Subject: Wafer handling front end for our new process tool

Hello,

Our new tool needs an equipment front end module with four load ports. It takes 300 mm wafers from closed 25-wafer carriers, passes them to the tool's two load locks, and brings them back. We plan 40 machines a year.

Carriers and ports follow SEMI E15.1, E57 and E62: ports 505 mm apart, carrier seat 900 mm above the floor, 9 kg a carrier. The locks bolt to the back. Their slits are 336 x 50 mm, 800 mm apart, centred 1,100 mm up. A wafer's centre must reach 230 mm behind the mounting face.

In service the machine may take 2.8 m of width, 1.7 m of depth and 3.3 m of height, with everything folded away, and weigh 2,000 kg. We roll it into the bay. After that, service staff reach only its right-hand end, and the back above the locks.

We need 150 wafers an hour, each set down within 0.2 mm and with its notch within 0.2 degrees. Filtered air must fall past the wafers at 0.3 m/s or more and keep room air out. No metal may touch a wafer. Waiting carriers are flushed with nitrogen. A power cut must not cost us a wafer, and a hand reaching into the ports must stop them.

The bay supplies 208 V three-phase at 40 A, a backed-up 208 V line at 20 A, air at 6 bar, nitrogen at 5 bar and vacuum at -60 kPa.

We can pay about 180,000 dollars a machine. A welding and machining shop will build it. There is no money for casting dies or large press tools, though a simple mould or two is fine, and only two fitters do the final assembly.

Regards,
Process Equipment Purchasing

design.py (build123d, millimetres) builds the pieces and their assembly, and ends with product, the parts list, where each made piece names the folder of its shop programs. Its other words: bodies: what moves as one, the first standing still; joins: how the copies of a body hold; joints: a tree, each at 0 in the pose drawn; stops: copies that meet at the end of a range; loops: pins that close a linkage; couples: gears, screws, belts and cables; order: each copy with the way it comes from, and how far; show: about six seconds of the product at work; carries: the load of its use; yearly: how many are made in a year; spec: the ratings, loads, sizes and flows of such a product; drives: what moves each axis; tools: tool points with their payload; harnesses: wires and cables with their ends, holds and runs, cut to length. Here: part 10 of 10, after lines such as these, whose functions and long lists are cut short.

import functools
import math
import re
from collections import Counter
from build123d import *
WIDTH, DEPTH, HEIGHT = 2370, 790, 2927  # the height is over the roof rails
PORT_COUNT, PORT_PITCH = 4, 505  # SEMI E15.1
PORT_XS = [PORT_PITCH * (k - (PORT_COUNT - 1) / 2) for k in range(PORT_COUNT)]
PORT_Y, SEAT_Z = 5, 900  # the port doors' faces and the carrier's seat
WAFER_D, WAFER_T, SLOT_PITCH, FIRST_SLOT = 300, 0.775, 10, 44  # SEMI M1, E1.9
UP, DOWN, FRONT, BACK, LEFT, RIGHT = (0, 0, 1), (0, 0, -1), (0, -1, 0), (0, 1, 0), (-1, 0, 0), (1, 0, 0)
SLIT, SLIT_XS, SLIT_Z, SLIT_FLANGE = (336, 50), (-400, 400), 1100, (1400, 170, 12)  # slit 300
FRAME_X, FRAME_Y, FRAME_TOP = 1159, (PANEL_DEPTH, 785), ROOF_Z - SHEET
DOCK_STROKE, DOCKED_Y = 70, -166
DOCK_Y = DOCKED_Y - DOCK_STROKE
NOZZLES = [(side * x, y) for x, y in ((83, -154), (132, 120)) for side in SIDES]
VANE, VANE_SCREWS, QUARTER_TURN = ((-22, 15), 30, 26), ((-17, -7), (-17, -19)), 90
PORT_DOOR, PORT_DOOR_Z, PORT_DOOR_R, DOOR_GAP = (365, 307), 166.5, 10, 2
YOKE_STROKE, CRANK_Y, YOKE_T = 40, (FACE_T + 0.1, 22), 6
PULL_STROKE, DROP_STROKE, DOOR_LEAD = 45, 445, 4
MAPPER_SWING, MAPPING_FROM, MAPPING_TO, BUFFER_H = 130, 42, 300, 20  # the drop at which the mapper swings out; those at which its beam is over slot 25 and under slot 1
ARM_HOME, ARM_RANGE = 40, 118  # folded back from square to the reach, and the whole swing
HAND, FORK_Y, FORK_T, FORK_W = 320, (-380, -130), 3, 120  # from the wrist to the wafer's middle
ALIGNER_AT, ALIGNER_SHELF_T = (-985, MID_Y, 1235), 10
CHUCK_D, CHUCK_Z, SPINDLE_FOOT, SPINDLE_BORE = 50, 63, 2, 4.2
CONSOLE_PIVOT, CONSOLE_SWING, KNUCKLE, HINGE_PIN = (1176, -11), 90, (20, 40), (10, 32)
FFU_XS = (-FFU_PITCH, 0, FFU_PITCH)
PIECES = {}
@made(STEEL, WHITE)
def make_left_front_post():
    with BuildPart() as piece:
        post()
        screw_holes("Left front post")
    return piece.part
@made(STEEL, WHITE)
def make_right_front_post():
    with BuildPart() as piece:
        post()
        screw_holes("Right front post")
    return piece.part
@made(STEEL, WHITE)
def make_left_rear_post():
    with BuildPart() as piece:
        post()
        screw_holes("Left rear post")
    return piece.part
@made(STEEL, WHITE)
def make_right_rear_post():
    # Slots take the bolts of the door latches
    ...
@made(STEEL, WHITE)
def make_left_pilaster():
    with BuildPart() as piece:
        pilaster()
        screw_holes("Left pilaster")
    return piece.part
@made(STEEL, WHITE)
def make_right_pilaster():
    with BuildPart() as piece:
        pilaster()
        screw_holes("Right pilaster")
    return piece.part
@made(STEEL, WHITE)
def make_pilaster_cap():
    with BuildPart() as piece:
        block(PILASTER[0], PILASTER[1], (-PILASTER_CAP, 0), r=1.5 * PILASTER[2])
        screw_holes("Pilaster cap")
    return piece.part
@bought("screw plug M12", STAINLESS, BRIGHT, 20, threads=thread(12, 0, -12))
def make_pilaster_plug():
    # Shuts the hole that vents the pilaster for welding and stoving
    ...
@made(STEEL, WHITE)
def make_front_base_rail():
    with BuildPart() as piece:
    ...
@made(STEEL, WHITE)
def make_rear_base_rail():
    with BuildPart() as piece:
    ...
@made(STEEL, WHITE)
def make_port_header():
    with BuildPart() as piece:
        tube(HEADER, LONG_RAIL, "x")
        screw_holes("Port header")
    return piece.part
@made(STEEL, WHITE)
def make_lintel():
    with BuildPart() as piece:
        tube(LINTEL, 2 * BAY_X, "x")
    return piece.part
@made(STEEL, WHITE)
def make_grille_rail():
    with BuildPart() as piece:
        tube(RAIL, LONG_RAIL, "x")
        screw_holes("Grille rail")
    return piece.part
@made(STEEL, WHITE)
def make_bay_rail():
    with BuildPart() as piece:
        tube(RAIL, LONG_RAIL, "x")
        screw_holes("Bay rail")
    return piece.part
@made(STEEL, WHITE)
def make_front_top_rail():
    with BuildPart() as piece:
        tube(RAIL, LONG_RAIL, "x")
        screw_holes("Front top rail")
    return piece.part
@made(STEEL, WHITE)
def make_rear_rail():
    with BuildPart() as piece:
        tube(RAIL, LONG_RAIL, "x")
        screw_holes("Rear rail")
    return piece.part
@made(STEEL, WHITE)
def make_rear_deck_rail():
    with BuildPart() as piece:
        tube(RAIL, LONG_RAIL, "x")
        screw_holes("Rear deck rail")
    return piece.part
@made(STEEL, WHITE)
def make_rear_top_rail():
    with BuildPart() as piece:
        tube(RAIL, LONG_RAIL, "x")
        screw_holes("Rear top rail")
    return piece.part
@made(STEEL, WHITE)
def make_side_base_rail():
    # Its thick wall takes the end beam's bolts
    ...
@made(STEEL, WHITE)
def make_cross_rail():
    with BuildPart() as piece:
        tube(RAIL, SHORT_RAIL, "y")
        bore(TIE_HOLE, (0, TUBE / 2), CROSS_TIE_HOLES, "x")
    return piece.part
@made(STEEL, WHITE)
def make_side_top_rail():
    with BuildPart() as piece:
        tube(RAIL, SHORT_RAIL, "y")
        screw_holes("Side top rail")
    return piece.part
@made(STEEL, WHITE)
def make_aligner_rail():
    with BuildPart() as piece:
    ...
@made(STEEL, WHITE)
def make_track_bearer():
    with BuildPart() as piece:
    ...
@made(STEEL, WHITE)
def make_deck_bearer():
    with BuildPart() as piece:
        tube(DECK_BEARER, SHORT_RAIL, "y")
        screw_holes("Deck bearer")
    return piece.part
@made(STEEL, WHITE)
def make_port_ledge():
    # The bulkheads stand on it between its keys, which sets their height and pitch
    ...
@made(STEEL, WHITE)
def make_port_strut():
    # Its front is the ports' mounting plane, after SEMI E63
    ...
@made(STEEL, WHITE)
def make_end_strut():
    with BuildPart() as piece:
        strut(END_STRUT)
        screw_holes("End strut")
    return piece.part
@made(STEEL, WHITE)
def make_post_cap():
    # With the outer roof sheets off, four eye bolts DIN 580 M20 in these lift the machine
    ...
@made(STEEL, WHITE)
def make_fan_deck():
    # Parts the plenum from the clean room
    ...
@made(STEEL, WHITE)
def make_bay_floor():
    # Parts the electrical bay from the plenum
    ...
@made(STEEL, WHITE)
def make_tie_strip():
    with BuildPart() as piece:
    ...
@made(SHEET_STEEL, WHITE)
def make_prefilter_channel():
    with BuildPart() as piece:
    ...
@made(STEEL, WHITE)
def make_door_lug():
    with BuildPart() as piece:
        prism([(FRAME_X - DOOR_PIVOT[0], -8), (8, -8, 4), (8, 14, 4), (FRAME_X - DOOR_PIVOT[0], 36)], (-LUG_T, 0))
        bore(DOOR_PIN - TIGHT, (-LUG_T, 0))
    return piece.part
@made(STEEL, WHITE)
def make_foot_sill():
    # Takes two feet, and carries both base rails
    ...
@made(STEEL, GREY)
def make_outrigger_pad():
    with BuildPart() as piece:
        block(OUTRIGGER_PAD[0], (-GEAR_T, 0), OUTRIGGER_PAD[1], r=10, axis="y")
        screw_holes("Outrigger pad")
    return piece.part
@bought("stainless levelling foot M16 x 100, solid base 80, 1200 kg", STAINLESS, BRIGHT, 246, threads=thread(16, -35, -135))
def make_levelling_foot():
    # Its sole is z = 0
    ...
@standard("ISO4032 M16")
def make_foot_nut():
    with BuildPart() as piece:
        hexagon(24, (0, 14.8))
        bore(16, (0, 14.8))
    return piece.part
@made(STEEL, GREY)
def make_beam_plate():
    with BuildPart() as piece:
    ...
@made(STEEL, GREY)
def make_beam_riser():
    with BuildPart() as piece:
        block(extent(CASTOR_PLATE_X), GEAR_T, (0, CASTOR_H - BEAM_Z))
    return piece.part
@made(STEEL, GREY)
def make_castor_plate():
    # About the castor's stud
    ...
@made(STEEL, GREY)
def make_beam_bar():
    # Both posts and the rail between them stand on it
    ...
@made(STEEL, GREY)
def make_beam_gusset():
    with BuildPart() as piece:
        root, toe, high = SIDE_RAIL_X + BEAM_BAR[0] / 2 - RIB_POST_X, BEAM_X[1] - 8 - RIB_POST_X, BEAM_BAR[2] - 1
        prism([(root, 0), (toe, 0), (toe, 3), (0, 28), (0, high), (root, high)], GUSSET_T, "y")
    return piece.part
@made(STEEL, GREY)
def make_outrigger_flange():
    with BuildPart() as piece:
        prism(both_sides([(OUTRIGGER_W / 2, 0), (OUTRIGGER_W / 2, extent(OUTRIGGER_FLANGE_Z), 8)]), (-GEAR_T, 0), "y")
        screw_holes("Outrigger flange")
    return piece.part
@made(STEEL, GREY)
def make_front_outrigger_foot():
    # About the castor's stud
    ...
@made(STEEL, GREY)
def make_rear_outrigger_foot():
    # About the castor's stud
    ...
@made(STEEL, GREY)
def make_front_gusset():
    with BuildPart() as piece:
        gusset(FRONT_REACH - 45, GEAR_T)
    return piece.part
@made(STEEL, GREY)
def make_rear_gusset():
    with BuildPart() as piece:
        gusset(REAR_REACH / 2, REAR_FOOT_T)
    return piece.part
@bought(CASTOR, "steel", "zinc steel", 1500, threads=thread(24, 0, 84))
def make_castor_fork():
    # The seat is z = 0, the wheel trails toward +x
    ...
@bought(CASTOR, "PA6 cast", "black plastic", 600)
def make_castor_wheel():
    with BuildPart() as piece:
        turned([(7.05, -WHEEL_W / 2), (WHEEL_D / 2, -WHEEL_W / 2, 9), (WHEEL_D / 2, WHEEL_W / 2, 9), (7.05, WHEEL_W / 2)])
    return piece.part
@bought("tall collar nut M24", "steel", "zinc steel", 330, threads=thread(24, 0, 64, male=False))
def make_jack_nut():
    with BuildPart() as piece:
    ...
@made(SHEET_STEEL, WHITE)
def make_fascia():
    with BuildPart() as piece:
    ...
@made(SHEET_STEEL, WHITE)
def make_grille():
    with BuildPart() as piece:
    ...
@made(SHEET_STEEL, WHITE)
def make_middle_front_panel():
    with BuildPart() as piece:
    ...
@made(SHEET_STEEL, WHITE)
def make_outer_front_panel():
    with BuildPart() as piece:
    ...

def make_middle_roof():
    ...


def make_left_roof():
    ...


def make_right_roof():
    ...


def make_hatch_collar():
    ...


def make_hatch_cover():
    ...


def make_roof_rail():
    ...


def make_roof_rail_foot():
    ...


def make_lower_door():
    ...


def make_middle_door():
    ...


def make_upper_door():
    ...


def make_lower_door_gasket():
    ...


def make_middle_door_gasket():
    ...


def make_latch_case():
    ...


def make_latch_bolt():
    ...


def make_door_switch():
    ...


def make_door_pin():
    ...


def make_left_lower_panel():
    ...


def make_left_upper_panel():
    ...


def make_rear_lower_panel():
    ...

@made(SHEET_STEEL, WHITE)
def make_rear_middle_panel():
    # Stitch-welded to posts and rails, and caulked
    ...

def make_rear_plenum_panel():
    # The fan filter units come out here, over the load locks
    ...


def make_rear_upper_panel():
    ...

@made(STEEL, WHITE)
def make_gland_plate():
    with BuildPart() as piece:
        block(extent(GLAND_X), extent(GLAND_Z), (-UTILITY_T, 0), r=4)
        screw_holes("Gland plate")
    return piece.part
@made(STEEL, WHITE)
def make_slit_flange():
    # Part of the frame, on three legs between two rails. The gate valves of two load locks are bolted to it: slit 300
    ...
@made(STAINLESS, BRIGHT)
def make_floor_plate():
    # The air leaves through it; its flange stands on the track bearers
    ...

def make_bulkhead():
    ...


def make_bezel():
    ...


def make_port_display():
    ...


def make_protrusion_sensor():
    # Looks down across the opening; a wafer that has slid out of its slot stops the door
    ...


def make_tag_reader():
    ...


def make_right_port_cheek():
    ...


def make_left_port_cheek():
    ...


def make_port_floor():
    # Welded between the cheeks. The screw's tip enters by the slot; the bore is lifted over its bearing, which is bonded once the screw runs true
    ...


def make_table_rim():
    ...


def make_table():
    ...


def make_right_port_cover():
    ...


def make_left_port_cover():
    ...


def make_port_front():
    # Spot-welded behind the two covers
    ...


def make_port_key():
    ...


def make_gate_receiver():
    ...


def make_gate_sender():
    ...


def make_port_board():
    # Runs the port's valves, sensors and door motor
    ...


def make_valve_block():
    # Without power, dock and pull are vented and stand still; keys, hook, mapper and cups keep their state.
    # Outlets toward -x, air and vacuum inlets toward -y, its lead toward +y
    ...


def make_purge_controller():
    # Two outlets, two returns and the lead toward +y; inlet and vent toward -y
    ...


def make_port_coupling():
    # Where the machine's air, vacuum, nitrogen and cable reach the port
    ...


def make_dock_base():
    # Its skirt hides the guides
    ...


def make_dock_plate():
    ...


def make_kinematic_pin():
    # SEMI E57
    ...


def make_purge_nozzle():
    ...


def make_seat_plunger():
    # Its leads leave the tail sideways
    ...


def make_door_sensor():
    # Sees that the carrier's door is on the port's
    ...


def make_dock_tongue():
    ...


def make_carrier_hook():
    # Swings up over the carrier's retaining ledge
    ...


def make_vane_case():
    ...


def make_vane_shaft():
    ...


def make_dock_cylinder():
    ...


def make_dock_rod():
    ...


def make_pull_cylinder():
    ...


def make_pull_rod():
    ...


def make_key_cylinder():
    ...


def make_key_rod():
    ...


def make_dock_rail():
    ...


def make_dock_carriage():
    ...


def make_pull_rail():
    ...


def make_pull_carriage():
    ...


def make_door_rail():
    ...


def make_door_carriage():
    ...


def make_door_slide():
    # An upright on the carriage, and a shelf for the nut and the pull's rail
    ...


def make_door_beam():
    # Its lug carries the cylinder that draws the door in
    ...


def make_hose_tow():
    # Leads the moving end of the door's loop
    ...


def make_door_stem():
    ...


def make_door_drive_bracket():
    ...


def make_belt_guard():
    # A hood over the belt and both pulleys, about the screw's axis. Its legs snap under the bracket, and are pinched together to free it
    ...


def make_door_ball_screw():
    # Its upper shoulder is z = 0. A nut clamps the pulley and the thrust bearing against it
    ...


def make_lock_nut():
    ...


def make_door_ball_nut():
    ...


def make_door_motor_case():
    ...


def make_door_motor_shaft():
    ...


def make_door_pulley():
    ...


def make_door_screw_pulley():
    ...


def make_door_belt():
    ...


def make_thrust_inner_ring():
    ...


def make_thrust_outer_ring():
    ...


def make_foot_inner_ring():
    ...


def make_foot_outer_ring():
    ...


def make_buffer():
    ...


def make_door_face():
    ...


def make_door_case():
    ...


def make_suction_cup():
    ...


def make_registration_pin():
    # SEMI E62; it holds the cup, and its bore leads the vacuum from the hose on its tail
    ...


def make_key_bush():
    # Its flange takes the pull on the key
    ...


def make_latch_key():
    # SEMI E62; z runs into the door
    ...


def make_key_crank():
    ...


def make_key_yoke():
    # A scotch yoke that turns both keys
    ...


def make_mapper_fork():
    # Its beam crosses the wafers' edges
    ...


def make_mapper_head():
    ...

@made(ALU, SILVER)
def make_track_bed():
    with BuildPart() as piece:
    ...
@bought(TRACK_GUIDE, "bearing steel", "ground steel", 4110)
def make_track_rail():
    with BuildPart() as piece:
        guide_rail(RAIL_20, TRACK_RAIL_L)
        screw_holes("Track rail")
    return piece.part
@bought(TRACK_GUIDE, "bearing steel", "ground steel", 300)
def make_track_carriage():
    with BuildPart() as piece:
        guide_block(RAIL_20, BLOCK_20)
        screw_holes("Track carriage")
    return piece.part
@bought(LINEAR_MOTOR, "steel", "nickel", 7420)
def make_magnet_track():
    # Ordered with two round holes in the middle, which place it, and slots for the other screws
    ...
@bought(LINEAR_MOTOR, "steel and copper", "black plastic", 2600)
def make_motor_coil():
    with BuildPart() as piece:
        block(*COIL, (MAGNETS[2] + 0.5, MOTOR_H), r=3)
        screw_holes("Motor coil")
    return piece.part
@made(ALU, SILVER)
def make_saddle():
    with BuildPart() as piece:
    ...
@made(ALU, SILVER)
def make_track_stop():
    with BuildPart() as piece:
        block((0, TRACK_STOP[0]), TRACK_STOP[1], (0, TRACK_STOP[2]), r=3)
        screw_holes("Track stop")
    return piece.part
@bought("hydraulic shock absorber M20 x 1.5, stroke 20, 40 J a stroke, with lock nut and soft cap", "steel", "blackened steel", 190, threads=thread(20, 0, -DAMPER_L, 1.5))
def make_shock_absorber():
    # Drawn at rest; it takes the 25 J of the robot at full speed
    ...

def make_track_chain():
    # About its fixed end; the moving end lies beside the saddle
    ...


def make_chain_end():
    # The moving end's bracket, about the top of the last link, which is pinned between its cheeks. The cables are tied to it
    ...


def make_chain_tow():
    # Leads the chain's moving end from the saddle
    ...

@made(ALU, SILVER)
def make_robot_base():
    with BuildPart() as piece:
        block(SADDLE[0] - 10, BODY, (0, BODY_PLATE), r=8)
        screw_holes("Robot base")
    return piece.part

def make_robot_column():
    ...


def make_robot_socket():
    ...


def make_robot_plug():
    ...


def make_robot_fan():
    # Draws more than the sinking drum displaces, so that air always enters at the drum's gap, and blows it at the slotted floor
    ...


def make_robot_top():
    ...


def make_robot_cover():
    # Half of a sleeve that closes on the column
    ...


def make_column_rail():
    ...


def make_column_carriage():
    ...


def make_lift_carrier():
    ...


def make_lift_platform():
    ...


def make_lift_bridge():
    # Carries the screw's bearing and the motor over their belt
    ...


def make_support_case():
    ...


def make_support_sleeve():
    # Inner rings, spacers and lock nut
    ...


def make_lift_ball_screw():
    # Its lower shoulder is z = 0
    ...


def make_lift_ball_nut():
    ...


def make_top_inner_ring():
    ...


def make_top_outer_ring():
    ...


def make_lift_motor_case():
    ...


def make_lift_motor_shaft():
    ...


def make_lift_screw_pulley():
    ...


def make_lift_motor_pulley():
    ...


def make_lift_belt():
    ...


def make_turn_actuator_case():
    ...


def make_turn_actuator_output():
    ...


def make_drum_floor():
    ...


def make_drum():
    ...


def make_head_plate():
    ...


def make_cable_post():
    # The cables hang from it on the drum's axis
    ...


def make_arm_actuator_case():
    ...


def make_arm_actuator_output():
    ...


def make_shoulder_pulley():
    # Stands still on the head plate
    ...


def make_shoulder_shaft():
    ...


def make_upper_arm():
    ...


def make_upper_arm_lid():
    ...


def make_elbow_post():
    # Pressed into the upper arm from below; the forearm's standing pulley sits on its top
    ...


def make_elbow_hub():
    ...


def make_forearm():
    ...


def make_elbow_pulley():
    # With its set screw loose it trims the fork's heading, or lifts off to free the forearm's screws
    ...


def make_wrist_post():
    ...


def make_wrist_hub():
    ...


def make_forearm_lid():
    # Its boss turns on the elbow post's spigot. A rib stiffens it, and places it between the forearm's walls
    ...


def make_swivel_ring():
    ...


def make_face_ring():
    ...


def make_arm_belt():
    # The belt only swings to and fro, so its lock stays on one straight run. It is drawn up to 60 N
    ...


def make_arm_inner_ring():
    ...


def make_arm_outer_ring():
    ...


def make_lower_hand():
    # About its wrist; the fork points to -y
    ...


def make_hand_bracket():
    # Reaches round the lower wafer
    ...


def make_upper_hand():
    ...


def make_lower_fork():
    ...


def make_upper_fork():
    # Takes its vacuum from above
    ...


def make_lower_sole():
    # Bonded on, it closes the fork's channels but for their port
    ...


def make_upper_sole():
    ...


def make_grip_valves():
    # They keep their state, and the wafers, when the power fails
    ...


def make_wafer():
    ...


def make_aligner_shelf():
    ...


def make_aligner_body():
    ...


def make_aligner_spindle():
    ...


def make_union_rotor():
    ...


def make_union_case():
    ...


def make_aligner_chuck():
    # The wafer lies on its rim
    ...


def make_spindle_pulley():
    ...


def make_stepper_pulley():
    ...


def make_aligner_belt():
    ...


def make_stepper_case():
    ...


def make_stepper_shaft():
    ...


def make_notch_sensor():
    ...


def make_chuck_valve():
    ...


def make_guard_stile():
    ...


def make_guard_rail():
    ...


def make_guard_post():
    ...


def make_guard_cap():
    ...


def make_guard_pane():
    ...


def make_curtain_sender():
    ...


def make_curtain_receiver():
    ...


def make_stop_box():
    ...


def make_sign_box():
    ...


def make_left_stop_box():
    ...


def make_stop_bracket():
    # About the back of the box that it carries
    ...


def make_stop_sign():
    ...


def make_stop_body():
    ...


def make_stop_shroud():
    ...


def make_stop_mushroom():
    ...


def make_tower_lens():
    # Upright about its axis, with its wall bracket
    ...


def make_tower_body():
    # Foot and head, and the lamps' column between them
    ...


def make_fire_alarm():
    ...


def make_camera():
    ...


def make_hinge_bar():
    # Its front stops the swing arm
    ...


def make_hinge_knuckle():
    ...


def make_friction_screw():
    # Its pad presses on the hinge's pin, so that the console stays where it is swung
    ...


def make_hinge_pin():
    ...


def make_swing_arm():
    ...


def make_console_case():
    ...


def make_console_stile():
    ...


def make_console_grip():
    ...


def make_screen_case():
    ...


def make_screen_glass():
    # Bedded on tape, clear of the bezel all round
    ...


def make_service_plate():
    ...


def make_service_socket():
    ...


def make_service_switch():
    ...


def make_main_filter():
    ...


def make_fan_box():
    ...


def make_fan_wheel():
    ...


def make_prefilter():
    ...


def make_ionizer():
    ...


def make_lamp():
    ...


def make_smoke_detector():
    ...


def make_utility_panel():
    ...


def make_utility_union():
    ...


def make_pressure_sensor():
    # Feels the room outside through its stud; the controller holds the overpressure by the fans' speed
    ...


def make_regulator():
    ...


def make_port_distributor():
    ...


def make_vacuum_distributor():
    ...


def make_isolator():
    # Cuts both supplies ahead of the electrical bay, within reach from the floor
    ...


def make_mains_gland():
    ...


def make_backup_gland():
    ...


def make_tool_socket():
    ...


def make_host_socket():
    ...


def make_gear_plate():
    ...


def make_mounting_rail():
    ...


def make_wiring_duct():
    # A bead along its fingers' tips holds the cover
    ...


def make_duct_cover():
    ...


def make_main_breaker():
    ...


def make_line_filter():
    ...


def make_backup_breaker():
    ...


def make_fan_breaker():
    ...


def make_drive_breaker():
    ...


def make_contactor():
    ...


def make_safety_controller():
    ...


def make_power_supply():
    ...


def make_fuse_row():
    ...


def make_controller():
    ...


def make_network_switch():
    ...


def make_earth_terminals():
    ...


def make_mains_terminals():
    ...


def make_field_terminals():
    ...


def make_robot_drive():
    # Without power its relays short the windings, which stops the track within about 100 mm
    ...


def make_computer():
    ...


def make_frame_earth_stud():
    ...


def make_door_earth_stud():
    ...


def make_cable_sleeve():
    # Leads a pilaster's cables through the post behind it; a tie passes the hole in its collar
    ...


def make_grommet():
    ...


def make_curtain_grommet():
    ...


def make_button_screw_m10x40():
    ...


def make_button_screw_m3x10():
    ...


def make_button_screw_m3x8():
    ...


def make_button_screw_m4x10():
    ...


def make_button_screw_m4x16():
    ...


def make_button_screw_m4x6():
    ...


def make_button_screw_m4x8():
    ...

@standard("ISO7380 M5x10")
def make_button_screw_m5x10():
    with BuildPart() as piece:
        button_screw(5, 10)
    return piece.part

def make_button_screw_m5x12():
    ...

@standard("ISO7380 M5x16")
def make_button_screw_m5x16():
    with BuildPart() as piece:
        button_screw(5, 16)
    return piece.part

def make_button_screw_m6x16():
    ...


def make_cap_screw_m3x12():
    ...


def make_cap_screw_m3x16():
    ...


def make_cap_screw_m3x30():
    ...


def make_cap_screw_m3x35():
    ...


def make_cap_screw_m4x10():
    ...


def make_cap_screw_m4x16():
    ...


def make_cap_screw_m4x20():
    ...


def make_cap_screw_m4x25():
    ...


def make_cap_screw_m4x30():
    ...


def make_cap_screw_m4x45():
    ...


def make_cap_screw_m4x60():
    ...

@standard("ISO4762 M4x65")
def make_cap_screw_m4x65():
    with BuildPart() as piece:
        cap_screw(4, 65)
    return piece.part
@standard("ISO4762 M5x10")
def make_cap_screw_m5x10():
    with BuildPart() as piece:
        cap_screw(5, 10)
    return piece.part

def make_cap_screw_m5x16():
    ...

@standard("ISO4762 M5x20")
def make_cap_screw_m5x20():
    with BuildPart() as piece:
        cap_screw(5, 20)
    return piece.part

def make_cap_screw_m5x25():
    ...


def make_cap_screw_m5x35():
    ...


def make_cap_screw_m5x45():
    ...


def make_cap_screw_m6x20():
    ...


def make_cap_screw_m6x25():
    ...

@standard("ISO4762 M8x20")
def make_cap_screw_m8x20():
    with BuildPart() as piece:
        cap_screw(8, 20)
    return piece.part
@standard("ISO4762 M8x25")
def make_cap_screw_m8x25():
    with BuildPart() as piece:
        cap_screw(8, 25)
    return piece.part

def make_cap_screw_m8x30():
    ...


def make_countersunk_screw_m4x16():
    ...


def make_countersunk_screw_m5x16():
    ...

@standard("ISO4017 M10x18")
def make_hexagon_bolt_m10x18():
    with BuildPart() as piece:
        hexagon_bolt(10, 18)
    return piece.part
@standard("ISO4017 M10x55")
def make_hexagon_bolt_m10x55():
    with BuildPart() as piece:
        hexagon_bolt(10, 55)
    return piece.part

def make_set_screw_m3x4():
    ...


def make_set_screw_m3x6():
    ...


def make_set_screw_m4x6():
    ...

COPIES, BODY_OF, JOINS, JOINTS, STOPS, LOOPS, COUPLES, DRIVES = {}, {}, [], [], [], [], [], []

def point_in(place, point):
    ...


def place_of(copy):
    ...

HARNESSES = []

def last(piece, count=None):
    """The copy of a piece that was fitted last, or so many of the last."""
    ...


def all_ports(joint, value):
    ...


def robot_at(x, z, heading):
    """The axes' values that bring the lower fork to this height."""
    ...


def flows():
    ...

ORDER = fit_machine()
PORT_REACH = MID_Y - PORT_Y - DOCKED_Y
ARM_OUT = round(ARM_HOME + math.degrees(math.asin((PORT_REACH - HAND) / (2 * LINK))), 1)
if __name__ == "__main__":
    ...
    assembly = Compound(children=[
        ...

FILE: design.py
        COPIES["Robot column"][0] * make_robot_column(),  # Robot column-1
        COPIES["Robot socket"][0] * make_robot_socket(),  # Robot socket-1
        COPIES["Robot fan"][0] * make_robot_fan(),  # Robot fan-1
        *[at * make_button_screw_m4x10() for at in COPIES["Button screw M4x10"]],  # Button screw M4x10
        *[at * make_column_rail() for at in COPIES["Column rail"]],  # Column rail
        *[at * make_cap_screw_m4x20() for at in COPIES["Cap screw M4x20"]],  # Cap screw M4x20
        *[at * make_column_carriage() for at in COPIES["Column carriage"]],  # Column carriage
        COPIES["Lift carrier"][0] * make_lift_carrier(),  # Lift carrier-1
        *[at * make_cap_screw_m4x16() for at in COPIES["Cap screw M4x16"]],  # Cap screw M4x16
        COPIES["Lift bridge"][0] * make_lift_bridge(),  # Lift bridge-1
        COPIES["Support case"][0] * make_support_case(),  # Support case-1
        COPIES["Support sleeve"][0] * make_support_sleeve(),  # Support sleeve-1
        COPIES["Lift motor case"][0] * make_lift_motor_case(),  # Lift motor case-1
        COPIES["Lift motor shaft"][0] * make_lift_motor_shaft(),  # Lift motor shaft-1
        *[at * make_cap_screw_m5x16() for at in COPIES["Cap screw M5x16"]],  # Cap screw M5x16
        COPIES["Lift platform"][0] * make_lift_platform(),  # Lift platform-1
        COPIES["Lift ball screw"][0] * make_lift_ball_screw(),  # Lift ball screw-1
        COPIES["Lift ball nut"][0] * make_lift_ball_nut(),  # Lift ball nut-1
        COPIES["Lift motor pulley"][0] * make_lift_motor_pulley(),  # Lift motor pulley-1
        *[at * make_set_screw_m3x4() for at in COPIES["Set screw M3x4"]],  # Set screw M3x4
        COPIES["Lift screw pulley"][0] * make_lift_screw_pulley(),  # Lift screw pulley-1
        COPIES["Lift belt"][0] * make_lift_belt(),  # Lift belt-1
        *[at * make_cap_screw_m6x20() for at in COPIES["Cap screw M6x20"]],  # Cap screw M6x20
        COPIES["Turn actuator case"][0] * make_turn_actuator_case(),  # Turn actuator case-1
        COPIES["Turn actuator output"][0] * make_turn_actuator_output(),  # Turn actuator output-1
        COPIES["Drum floor"][0] * make_drum_floor(),  # Drum floor-1
        COPIES["Drum"][0] * make_drum(),  # Drum-1
        *[at * make_robot_cover() for at in COPIES["Robot cover"]],  # Robot cover
        COPIES["Robot top"][0] * make_robot_top(),  # Robot top-1
        COPIES["Top inner ring"][0] * make_top_inner_ring(),  # Top inner ring-1
        COPIES["Top outer ring"][0] * make_top_outer_ring(),  # Top outer ring-1
        COPIES["Head plate"][0] * make_head_plate(),  # Head plate-1
        COPIES["Grip valves"][0] * make_grip_valves(),  # Grip valves-1
        *[at * make_cap_screw_m4x10() for at in COPIES["Cap screw M4x10"]],  # Cap screw M4x10
        COPIES["Cable post"][0] * make_cable_post(),  # Cable post-1
        *[at * make_arm_actuator_case() for at in COPIES["Arm actuator case"]],  # Arm actuator case
        *[at * make_arm_actuator_output() for at in COPIES["Arm actuator output"]],  # Arm actuator output
        *[at * make_shoulder_pulley() for at in COPIES["Shoulder pulley"]],  # Shoulder pulley
        *[at * make_cap_screw_m4x45() for at in COPIES["Cap screw M4x45"]],  # Cap screw M4x45
        *[at * make_shoulder_shaft() for at in COPIES["Shoulder shaft"]],  # Shoulder shaft
        *[at * make_upper_arm() for at in COPIES["Upper arm"]],  # Upper arm
        *[at * make_elbow_post() for at in COPIES["Elbow post"]],  # Elbow post
        *[at * make_elbow_hub() for at in COPIES["Elbow hub"]],  # Elbow hub
        *[at * make_arm_inner_ring() for at in COPIES["Arm inner ring"]],  # Arm inner ring
        *[at * make_arm_outer_ring() for at in COPIES["Arm outer ring"]],  # Arm outer ring
        *[at * make_arm_belt() for at in COPIES["Arm belt"]],  # Arm belt
        *[at * make_upper_arm_lid() for at in COPIES["Upper arm lid"]],  # Upper arm lid
        *[at * make_cap_screw_m4x60() for at in COPIES["Cap screw M4x60"]],  # Cap screw M4x60
        *[at * make_forearm() for at in COPIES["Forearm"]],  # Forearm
        *[at * make_cap_screw_m3x12() for at in COPIES["Cap screw M3x12"]],  # Cap screw M3x12
        *[at * make_elbow_pulley() for at in COPIES["Elbow pulley"]],  # Elbow pulley
        *[at * make_set_screw_m3x6() for at in COPIES["Set screw M3x6"]],  # Set screw M3x6
        *[at * make_wrist_post() for at in COPIES["Wrist post"]],  # Wrist post
        *[at * make_wrist_hub() for at in COPIES["Wrist hub"]],  # Wrist hub
        *[at * make_swivel_ring() for at in COPIES["Swivel ring"]],  # Swivel ring
        *[at * make_forearm_lid() for at in COPIES["Forearm lid"]],  # Forearm lid
        *[at * make_button_screw_m3x8() for at in COPIES["Button screw M3x8"]],  # Button screw M3x8
        COPIES["Lower hand"][0] * make_lower_hand(),  # Lower hand-1
        *[at * make_set_screw_m4x6() for at in COPIES["Set screw M4x6"]],  # Set screw M4x6
        *[at * make_face_ring() for at in COPIES["Face ring"]],  # Face ring
        COPIES["Lower sole"][0] * make_lower_sole(),  # Lower sole-1
        COPIES["Lower fork"][0] * make_lower_fork(),  # Lower fork-1
        COPIES["Hand bracket"][0] * make_hand_bracket(),  # Hand bracket-1
        COPIES["Upper hand"][0] * make_upper_hand(),  # Upper hand-1
        COPIES["Upper sole"][0] * make_upper_sole(),  # Upper sole-1
        COPIES["Upper fork"][0] * make_upper_fork(),  # Upper fork-1
        *[at * make_button_screw_m4x16() for at in COPIES["Button screw M4x16"]],  # Button screw M4x16
        *[at * make_countersunk_screw_m4x16() for at in COPIES["Countersunk screw M4x16"]],  # Countersunk screw M4x16
        *[at * make_cap_screw_m8x30() for at in COPIES["Cap screw M8x30"]],  # Cap screw M8x30
        COPIES["Wafer"][0] * make_wafer(),  # Wafer-1
        COPIES["Track chain"][0] * make_track_chain(),  # Track chain-1
        COPIES["Chain end"][0] * make_chain_end(),  # Chain end-1
        COPIES["Chain tow"][0] * make_chain_tow(),  # Chain tow-1
        COPIES["Robot plug"][0] * make_robot_plug(),  # Robot plug-1
        COPIES["Aligner body"][0] * make_aligner_body(),  # Aligner body-1
        COPIES["Aligner spindle"][0] * make_aligner_spindle(),  # Aligner spindle-1
        COPIES["Aligner chuck"][0] * make_aligner_chuck(),  # Aligner chuck-1
        COPIES["Stepper case"][0] * make_stepper_case(),  # Stepper case-1
        COPIES["Stepper shaft"][0] * make_stepper_shaft(),  # Stepper shaft-1
        COPIES["Stepper pulley"][0] * make_stepper_pulley(),  # Stepper pulley-1
        COPIES["Spindle pulley"][0] * make_spindle_pulley(),  # Spindle pulley-1
        COPIES["Aligner belt"][0] * make_aligner_belt(),  # Aligner belt-1
        COPIES["Notch sensor"][0] * make_notch_sensor(),  # Notch sensor-1
        COPIES["Aligner shelf"][0] * make_aligner_shelf(),  # Aligner shelf-1
        COPIES["Union case"][0] * make_union_case(),  # Union case-1
        COPIES["Union rotor"][0] * make_union_rotor(),  # Union rotor-1
        COPIES["Chuck valve"][0] * make_chuck_valve(),  # Chuck valve-1
        *[at * make_main_filter() for at in COPIES["Main filter"]],  # Main filter
        *[at * make_fan_box() for at in COPIES["Fan box"]],  # Fan box
        *[at * make_fan_wheel() for at in COPIES["Fan wheel"]],  # Fan wheel
        *[at * make_prefilter() for at in COPIES["Prefilter"]],  # Prefilter
        COPIES["Ionizer"][0] * make_ionizer(),  # Ionizer-1
        COPIES["Lamp"][0] * make_lamp(),  # Lamp-1
        *[at * make_camera() for at in COPIES["Camera"]],  # Camera
        *[at * make_grommet() for at in COPIES["Grommet"]],  # Grommet
        COPIES["Pressure sensor"][0] * make_pressure_sensor(),  # Pressure sensor-1
        COPIES["Gear plate"][0] * make_gear_plate(),  # Gear plate-1
        *[at * make_mounting_rail() for at in COPIES["Mounting rail"]],  # Mounting rail
        COPIES["Earth terminals"][0] * make_earth_terminals(),  # Earth terminals-1
        COPIES["Backup breaker"][0] * make_backup_breaker(),  # Backup breaker-1
        *[at * make_power_supply() for at in COPIES["Power supply"]],  # Power supply
        COPIES["Fuse row"][0] * make_fuse_row(),  # Fuse row-1
        COPIES["Safety controller"][0] * make_safety_controller(),  # Safety controller-1
        COPIES["Controller"][0] * make_controller(),  # Controller-1
        COPIES["Network switch"][0] * make_network_switch(),  # Network switch-1
        COPIES["Mains terminals"][0] * make_mains_terminals(),  # Mains terminals-1
        COPIES["Fan breaker"][0] * make_fan_breaker(),  # Fan breaker-1
        COPIES["Drive breaker"][0] * make_drive_breaker(),  # Drive breaker-1
        *[at * make_contactor() for at in COPIES["Contactor"]],  # Contactor
        COPIES["Field terminals"][0] * make_field_terminals(),  # Field terminals-1
        *[at * make_wiring_duct() for at in COPIES["Wiring duct"]],  # Wiring duct
        COPIES["Main breaker"][0] * make_main_breaker(),  # Main breaker-1
        COPIES["Line filter"][0] * make_line_filter(),  # Line filter-1
        COPIES["Robot drive"][0] * make_robot_drive(),  # Robot drive-1
        COPIES["Computer"][0] * make_computer(),  # Computer-1
        COPIES["Smoke detector"][0] * make_smoke_detector(),  # Smoke detector-1
        *[at * make_button_screw_m6x16() for at in COPIES["Button screw M6x16"]],  # Button screw M6x16
        *[at * make_cable_sleeve() for at in COPIES["Cable sleeve"]],  # Cable sleeve
        COPIES["Frame earth stud"][0] * make_frame_earth_stud(),  # Frame earth stud-1
        COPIES["Mains gland"][0] * make_mains_gland(),  # Mains gland-1
        COPIES["Backup gland"][0] * make_backup_gland(),  # Backup gland-1
        COPIES["Tool socket"][0] * make_tool_socket(),  # Tool socket-1
        COPIES["Host socket"][0] * make_host_socket(),  # Host socket-1
        COPIES["Isolator"][0] * make_isolator(),  # Isolator-1
        *[at * make_bulkhead() for at in COPIES["Bulkhead"]],  # Bulkhead
        *[at * make_protrusion_sensor() for at in COPIES["Protrusion sensor"]],  # Protrusion sensor
        *[at * make_door_rail() for at in COPIES["Door rail"]],  # Door rail
        *[at * make_door_carriage() for at in COPIES["Door carriage"]],  # Door carriage
        *[at * make_door_slide() for at in COPIES["Door slide"]],  # Door slide
        *[at * make_door_ball_screw() for at in COPIES["Door ball screw"]],  # Door ball screw
        *[at * make_door_ball_nut() for at in COPIES["Door ball nut"]],  # Door ball nut
        *[at * make_door_drive_bracket() for at in COPIES["Door drive bracket"]],  # Door drive bracket
        *[at * make_thrust_inner_ring() for at in COPIES["Thrust inner ring"]],  # Thrust inner ring
        *[at * make_thrust_outer_ring() for at in COPIES["Thrust outer ring"]],  # Thrust outer ring
        *[at * make_door_motor_case() for at in COPIES["Door motor case"]],  # Door motor case
        *[at * make_door_motor_shaft() for at in COPIES["Door motor shaft"]],  # Door motor shaft
        *[at * make_button_screw_m4x8() for at in COPIES["Button screw M4x8"]],  # Button screw M4x8
        *[at * make_door_pulley() for at in COPIES["Door pulley"]],  # Door pulley
        *[at * make_door_screw_pulley() for at in COPIES["Door screw pulley"]],  # Door screw pulley
        *[at * make_lock_nut() for at in COPIES["Lock nut"]],  # Lock nut
        *[at * make_door_belt() for at in COPIES["Door belt"]],  # Door belt
        *[at * make_belt_guard() for at in COPIES["Belt guard"]],  # Belt guard
        *[at * make_pull_rail() for at in COPIES["Pull rail"]],  # Pull rail
        *[at * make_pull_carriage() for at in COPIES["Pull carriage"]],  # Pull carriage
        *[at * make_door_beam() for at in COPIES["Door beam"]],  # Door beam
        *[at * make_cap_screw_m4x30() for at in COPIES["Cap screw M4x30"]],  # Cap screw M4x30
        *[at * make_pull_cylinder() for at in COPIES["Pull cylinder"]],  # Pull cylinder
        *[at * make_pull_rod() for at in COPIES["Pull rod"]],  # Pull rod
        *[at * make_hose_tow() for at in COPIES["Hose tow"]],  # Hose tow
        *[at * make_cap_screw_m5x25() for at in COPIES["Cap screw M5x25"]],  # Cap screw M5x25
        *[at * make_cap_screw_m6x25() for at in COPIES["Cap screw M6x25"]],  # Cap screw M6x25
        *[at * make_port_board() for at in COPIES["Port board"]],  # Port board
        *[at * make_port_coupling() for at in COPIES["Port coupling"]],  # Port coupling
        *[at * make_table_rim() for at in COPIES["Table rim"]],  # Table rim
        *[at * make_table() for at in COPIES["Table"]],  # Table
        *[at * make_left_port_cheek() for at in COPIES["Left port cheek"]],  # Left port cheek
        *[at * make_right_port_cheek() for at in COPIES["Right port cheek"]],  # Right port cheek
        *[at * make_port_floor() for at in COPIES["Port floor"]],  # Port floor
        *[at * make_buffer() for at in COPIES["Buffer"]],  # Buffer
        *[at * make_valve_block() for at in COPIES["Valve block"]],  # Valve block
        *[at * make_purge_controller() for at in COPIES["Purge controller"]],  # Purge controller
        *[at * make_foot_inner_ring() for at in COPIES["Foot inner ring"]],  # Foot inner ring
        *[at * make_foot_outer_ring() for at in COPIES["Foot outer ring"]],  # Foot outer ring
        *[at * make_gate_sender() for at in COPIES["Gate sender"]],  # Gate sender
        *[at * make_gate_receiver() for at in COPIES["Gate receiver"]],  # Gate receiver
        *[at * make_dock_rail() for at in COPIES["Dock rail"]],  # Dock rail
        *[at * make_dock_carriage() for at in COPIES["Dock carriage"]],  # Dock carriage
        *[at * make_dock_base() for at in COPIES["Dock base"]],  # Dock base
        *[at * make_dock_tongue() for at in COPIES["Dock tongue"]],  # Dock tongue
        *[at * make_dock_cylinder() for at in COPIES["Dock cylinder"]],  # Dock cylinder
        *[at * make_dock_rod() for at in COPIES["Dock rod"]],  # Dock rod
        *[at * make_dock_plate() for at in COPIES["Dock plate"]],  # Dock plate
        *[at * make_kinematic_pin() for at in COPIES["Kinematic pin"]],  # Kinematic pin
        *[at * make_purge_nozzle() for at in COPIES["Purge nozzle"]],  # Purge nozzle
        *[at * make_seat_plunger() for at in COPIES["Seat plunger"]],  # Seat plunger
        *[at * make_vane_case() for at in COPIES["Vane case"]],  # Vane case
        *[at * make_vane_shaft() for at in COPIES["Vane shaft"]],  # Vane shaft
        *[at * make_cap_screw_m3x35() for at in COPIES["Cap screw M3x35"]],  # Cap screw M3x35
        *[at * make_carrier_hook() for at in COPIES["Carrier hook"]],  # Carrier hook
        *[at * make_door_face() for at in COPIES["Door face"]],  # Door face
        *[at * make_suction_cup() for at in COPIES["Suction cup"]],  # Suction cup
        *[at * make_registration_pin() for at in COPIES["Registration pin"]],  # Registration pin
        *[at * make_door_sensor() for at in COPIES["Door sensor"]],  # Door sensor
        *[at * make_key_bush() for at in COPIES["Key bush"]],  # Key bush
        *[at * make_latch_key() for at in COPIES["Latch key"]],  # Latch key
        *[at * make_key_crank() for at in COPIES["Key crank"]],  # Key crank
        *[at * make_key_yoke() for at in COPIES["Key yoke"]],  # Key yoke
        *[at * make_key_cylinder() for at in COPIES["Key cylinder"]],  # Key cylinder
        *[at * make_key_rod() for at in COPIES["Key rod"]],  # Key rod
        *[at * make_cap_screw_m3x30() for at in COPIES["Cap screw M3x30"]],  # Cap screw M3x30
        *[at * make_door_case() for at in COPIES["Door case"]],  # Door case
        *[at * make_cap_screw_m3x16() for at in COPIES["Cap screw M3x16"]],  # Cap screw M3x16

        *[at * make_mapper_fork() for at in COPIES["Mapper fork"]],  # Mapper fork
        *[at * make_mapper_head() for at in COPIES["Mapper head"]],  # Mapper head
        *[at * make_door_stem() for at in COPIES["Door stem"]],  # Door stem
        *[at * make_port_key() for at in COPIES["Port key"]],  # Port key
        *[at * make_tag_reader() for at in COPIES["Tag reader"]],  # Tag reader
        *[at * make_bezel() for at in COPIES["Bezel"]],  # Bezel
        *[at * make_port_display() for at in COPIES["Port display"]],  # Port display
        *[at * make_button_screw_m3x10() for at in COPIES["Button screw M3x10"]],  # Button screw M3x10
        *[at * make_button_screw_m10x40() for at in COPIES["Button screw M10x40"]],  # Button screw M10x40
        *[at * make_port_front() for at in COPIES["Port front"]],  # Port front
        *[at * make_left_port_cover() for at in COPIES["Left port cover"]],  # Left port cover
        *[at * make_right_port_cover() for at in COPIES["Right port cover"]],  # Right port cover
        COPIES["Left roof"][0] * make_left_roof(),  # Left roof-1
        *[at * make_hatch_collar() for at in COPIES["Hatch collar"]],  # Hatch collar
        *[at * make_hatch_cover() for at in COPIES["Hatch cover"]],  # Hatch cover
        COPIES["Middle roof"][0] * make_middle_roof(),  # Middle roof-1
        COPIES["Right roof"][0] * make_right_roof(),  # Right roof-1
        *[at * make_roof_rail_foot() for at in COPIES["Roof rail foot"]],  # Roof rail foot
        *[at * make_roof_rail() for at in COPIES["Roof rail"]],  # Roof rail
        COPIES["Rear lower panel"][0] * make_rear_lower_panel(),  # Rear lower panel-1
        COPIES["Utility panel"][0] * make_utility_panel(),  # Utility panel-1
        *[at * make_utility_union() for at in COPIES["Utility union"]],  # Utility union
        *[at * make_regulator() for at in COPIES["Regulator"]],  # Regulator
        *[at * make_port_distributor() for at in COPIES["Port distributor"]],  # Port distributor
        COPIES["Vacuum distributor"][0] * make_vacuum_distributor(),  # Vacuum distributor-1
        *[at * make_curtain_grommet() for at in COPIES["Curtain grommet"]],  # Curtain grommet
        *[at * make_guard_stile() for at in COPIES["Guard stile"]],  # Guard stile
        *[at * make_guard_rail() for at in COPIES["Guard rail"]],  # Guard rail
        *[at * make_cap_screw_m5x45() for at in COPIES["Cap screw M5x45"]],  # Cap screw M5x45
        *[at * make_guard_pane() for at in COPIES["Guard pane"]],  # Guard pane
        *[at * make_guard_post() for at in COPIES["Guard post"]],  # Guard post
        *[at * make_cap_screw_m5x35() for at in COPIES["Cap screw M5x35"]],  # Cap screw M5x35
        *[at * make_guard_cap() for at in COPIES["Guard cap"]],  # Guard cap
        COPIES["Curtain sender"][0] * make_curtain_sender(),  # Curtain sender-1
        *[at * make_button_screw_m5x12() for at in COPIES["Button screw M5x12"]],  # Button screw M5x12
        COPIES["Curtain receiver"][0] * make_curtain_receiver(),  # Curtain receiver-1
        COPIES["Stop box"][0] * make_stop_box(),  # Stop box-1
        *[at * make_stop_body() for at in COPIES["Stop body"]],  # Stop body
        *[at * make_stop_shroud() for at in COPIES["Stop shroud"]],  # Stop shroud
        *[at * make_stop_mushroom() for at in COPIES["Stop mushroom"]],  # Stop mushroom
        *[at * make_stop_sign() for at in COPIES["Stop sign"]],  # Stop sign
        COPIES["Sign box"][0] * make_sign_box(),  # Sign box-1
        COPIES["Stop bracket"][0] * make_stop_bracket(),  # Stop bracket-1
        COPIES["Left stop box"][0] * make_left_stop_box(),  # Left stop box-1
        *[at * make_button_screw_m4x6() for at in COPIES["Button screw M4x6"]],  # Button screw M4x6
        COPIES["Fire alarm"][0] * make_fire_alarm(),  # Fire alarm-1
        COPIES["Tower lens"][0] * make_tower_lens(),  # Tower lens-1
        COPIES["Tower body"][0] * make_tower_body(),  # Tower body-1
        *[at * make_door_switch() for at in COPIES["Door switch"]],  # Door switch
        COPIES["Lower door"][0] * make_lower_door(),  # Lower door-1
        COPIES["Lower door gasket"][0] * make_lower_door_gasket(),  # Lower door gasket-1
        *[at * make_latch_case() for at in COPIES["Latch case"]],  # Latch case
        *[at * make_latch_bolt() for at in COPIES["Latch bolt"]],  # Latch bolt
        COPIES["Middle door"][0] * make_middle_door(),  # Middle door-1
        COPIES["Middle door gasket"][0] * make_middle_door_gasket(),  # Middle door gasket-1
        COPIES["Upper door"][0] * make_upper_door(),  # Upper door-1
        COPIES["Door earth stud"][0] * make_door_earth_stud(),  # Door earth stud-1
        *[at * make_door_pin() for at in COPIES["Door pin"]],  # Door pin
        COPIES["Hinge bar"][0] * make_hinge_bar(),  # Hinge bar-1
        COPIES["Console case"][0] * make_console_case(),  # Console case-1
        COPIES["Screen case"][0] * make_screen_case(),  # Screen case-1
        COPIES["Screen glass"][0] * make_screen_glass(),  # Screen glass-1
        COPIES["Service plate"][0] * make_service_plate(),  # Service plate-1
        *[at * make_service_socket() for at in COPIES["Service socket"]],  # Service socket
        *[at * make_service_switch() for at in COPIES["Service switch"]],  # Service switch
        COPIES["Swing arm"][0] * make_swing_arm(),  # Swing arm-1
        *[at * make_hinge_knuckle() for at in COPIES["Hinge knuckle"]],  # Hinge knuckle
        *[at * make_countersunk_screw_m5x16() for at in COPIES["Countersunk screw M5x16"]],  # Countersunk screw M5x16
        COPIES["Console stile"][0] * make_console_stile(),  # Console stile-1
        COPIES["Console grip"][0] * make_console_grip(),  # Console grip-1
        *[at * make_cap_screw_m4x25() for at in COPIES["Cap screw M4x25"]],  # Cap screw M4x25
        *[at * make_hinge_pin() for at in COPIES["Hinge pin"]],  # Hinge pin
        COPIES["Friction screw"][0] * make_friction_screw(),  # Friction screw-1
        *[at * make_duct_cover() for at in COPIES["Duct cover"]],  # Duct cover
        COPIES["Rear plenum panel"][0] * make_rear_plenum_panel(),  # Rear plenum panel-1
        COPIES["Rear upper panel"][0] * make_rear_upper_panel(),  # Rear upper panel-1
        COPIES["Left lower panel"][0] * make_left_lower_panel(),  # Left lower panel-1
        COPIES["Left upper panel"][0] * make_left_upper_panel(),  # Left upper panel-1
    ])

product = {
    "name": "Four-port equipment front end module for 300 mm wafers",
    "yearly": 40,

    "pieces": PIECES,
    "bodies": {body: [copy for copy in BODY_OF if BODY_OF[copy] == body] for body in dict.fromkeys(BODY_OF.values())},
    "joins": JOINS,
    "joints": JOINTS,
    "stops": STOPS,
    "loops": LOOPS,
    "couples": COUPLES,
    "drives": DRIVES,
    "tools": [{"on": fork, "at": point_in(place_of(fork), (0, 0, FORK_T)), "payload_kg": 0.13} for fork in ("Lower fork-1", "Upper fork-1")]
    + [{"on": f"Dock plate-{n + 1}", "at": [x, PORT_Y + DOCK_Y, SEAT_Z], "payload_kg": 9} for n, x in enumerate(PORT_XS)],
    "carries": [{"on": [f"Dock plate-{n + 1}"], "newtons": 90} for n in range(PORT_COUNT)],
    "order": ORDER,
    # Mains, 208 V three-phase: Isolator, Mains gland, Main breaker 40 A with undervoltage trip, Line filter, Mains terminals.
    #   Drive breaker C10 and both Contactors: the Robot drive, with the track's coil and the robot's motors, and Power supply 2, 24 V 20 A for door motors and the aligner's stepper.
    #   Fan breaker C6: the three fans.
    # Backed-up 208 V: Isolator, Backup gland, Backup breaker C20, Power supply 1, 24 V 20 A for all controls. Each 24 V branch has its fuse in the Fuse row.
    #   Safety controller, two channels: the stop buttons and the tool's stop trip the Main breaker; an open door drops the Contactors and the drive's torque; the light curtain halts ports and hoist.
    #   Controller: lamp, tower, alarm, smoke detector, pressure switches, aligner, the Pressure sensor and the fans' speed. Computer: a serial line to each Port board, host, screen. Network switch: computer, drive, controller, cameras.
    #   Each Port coupling: its Port board, and from that its Valve block, door motor, Purge controller, reed switches, plungers, gate, mapper, Protrusion sensor, Tag reader, Port key and display.
    #   FIELD lists each cable that leaves the terminals, with its cores and the input or fuse that they go to.
    # Air 6 bar, vacuum -60 kPa and nitrogen 5 bar: Utility union, Regulator, distributor, then each Port coupling, the Robot socket and the Chuck valve.
    "harnesses": HARNESSES,
    "show": [
        {"move": {"console": CONSOLE_SWING, **all_ports("hook", QUARTER_TURN), **all_ports("dock", DOCK_STROKE), **robot_at(ALIGNER_AT[0] + PORT_REACH, ALIGNER_AT[2] + CHUCK_Z + 6, -90)}, "seconds": 1.2},
        {"move": {**all_ports("unlatch", YOKE_STROKE), "lower arm": ARM_OUT}, "seconds": 0.5},
        {"move": {**all_ports("door pull", PULL_STROKE), "aligner": 360}, "seconds": 0.5},
        {"move": {**all_ports("door lift", MAPPER_SWING), "lower arm": 0}, "seconds": 0.6},
        {"move": {**all_ports("mapper", QUARTER_TURN), **robot_at(SLIT_XS[0], SLIT_Z, -180)}, "seconds": 0.6},
        {"move": {**all_ports("door lift", MAPPING_FROM), "lower arm": ARM_RANGE}, "seconds": 0.5},
        {"move": {**all_ports("door lift", MAPPING_TO), "lower arm": 0, "upper arm": ARM_RANGE}, "seconds": 0.7},
        {"move": {**all_ports("mapper", 0), "upper arm": 0}, "seconds": 0.5},
        {"move": {**all_ports("door lift", DROP_STROKE), **robot_at(PORT_XS[2], SEAT_Z + FIRST_SLOT + 12 * SLOT_PITCH, 0)}, "seconds": 1},
        {"move": {"upper arm": ARM_OUT, **{f"fan {k + 1}": 720 for k in range(len(FFU_XS))}}, "seconds": 0.6},
        {"move": {"upper arm": 0, "lower arm": ARM_OUT}, "seconds": 0.8},
    ],
    "spec": {
        "grams": 1500000,
        "size": [None, None, HEIGHT],
        "volts": 208, "watts": 14400, "bar": 6, "wafer": WAFER_D, "range_c": [20, 25],
        "wetted": last("Purge controller", PORT_COUNT) + last("Purge nozzle", PORT_COUNT * len(NOZZLES)), "meets": ["N2"],
        "flows": flows(),
        "mates": [[f"Dock plate-{n + 1}", "load port", [x, PORT_Y + DOCK_Y, SEAT_Z], UP] for n, x in enumerate(PORT_XS)]
        + [[f"Door face-{n + 1}", "port door", [x, PORT_Y, SEAT_Z + PORT_DOOR_Z], FRONT] for n, x in enumerate(PORT_XS)]
        + [["Slit flange-1", "slit 300", [x, FRAME_Y[1], SLIT_Z], BACK] for x in SLIT_XS],
    },
}
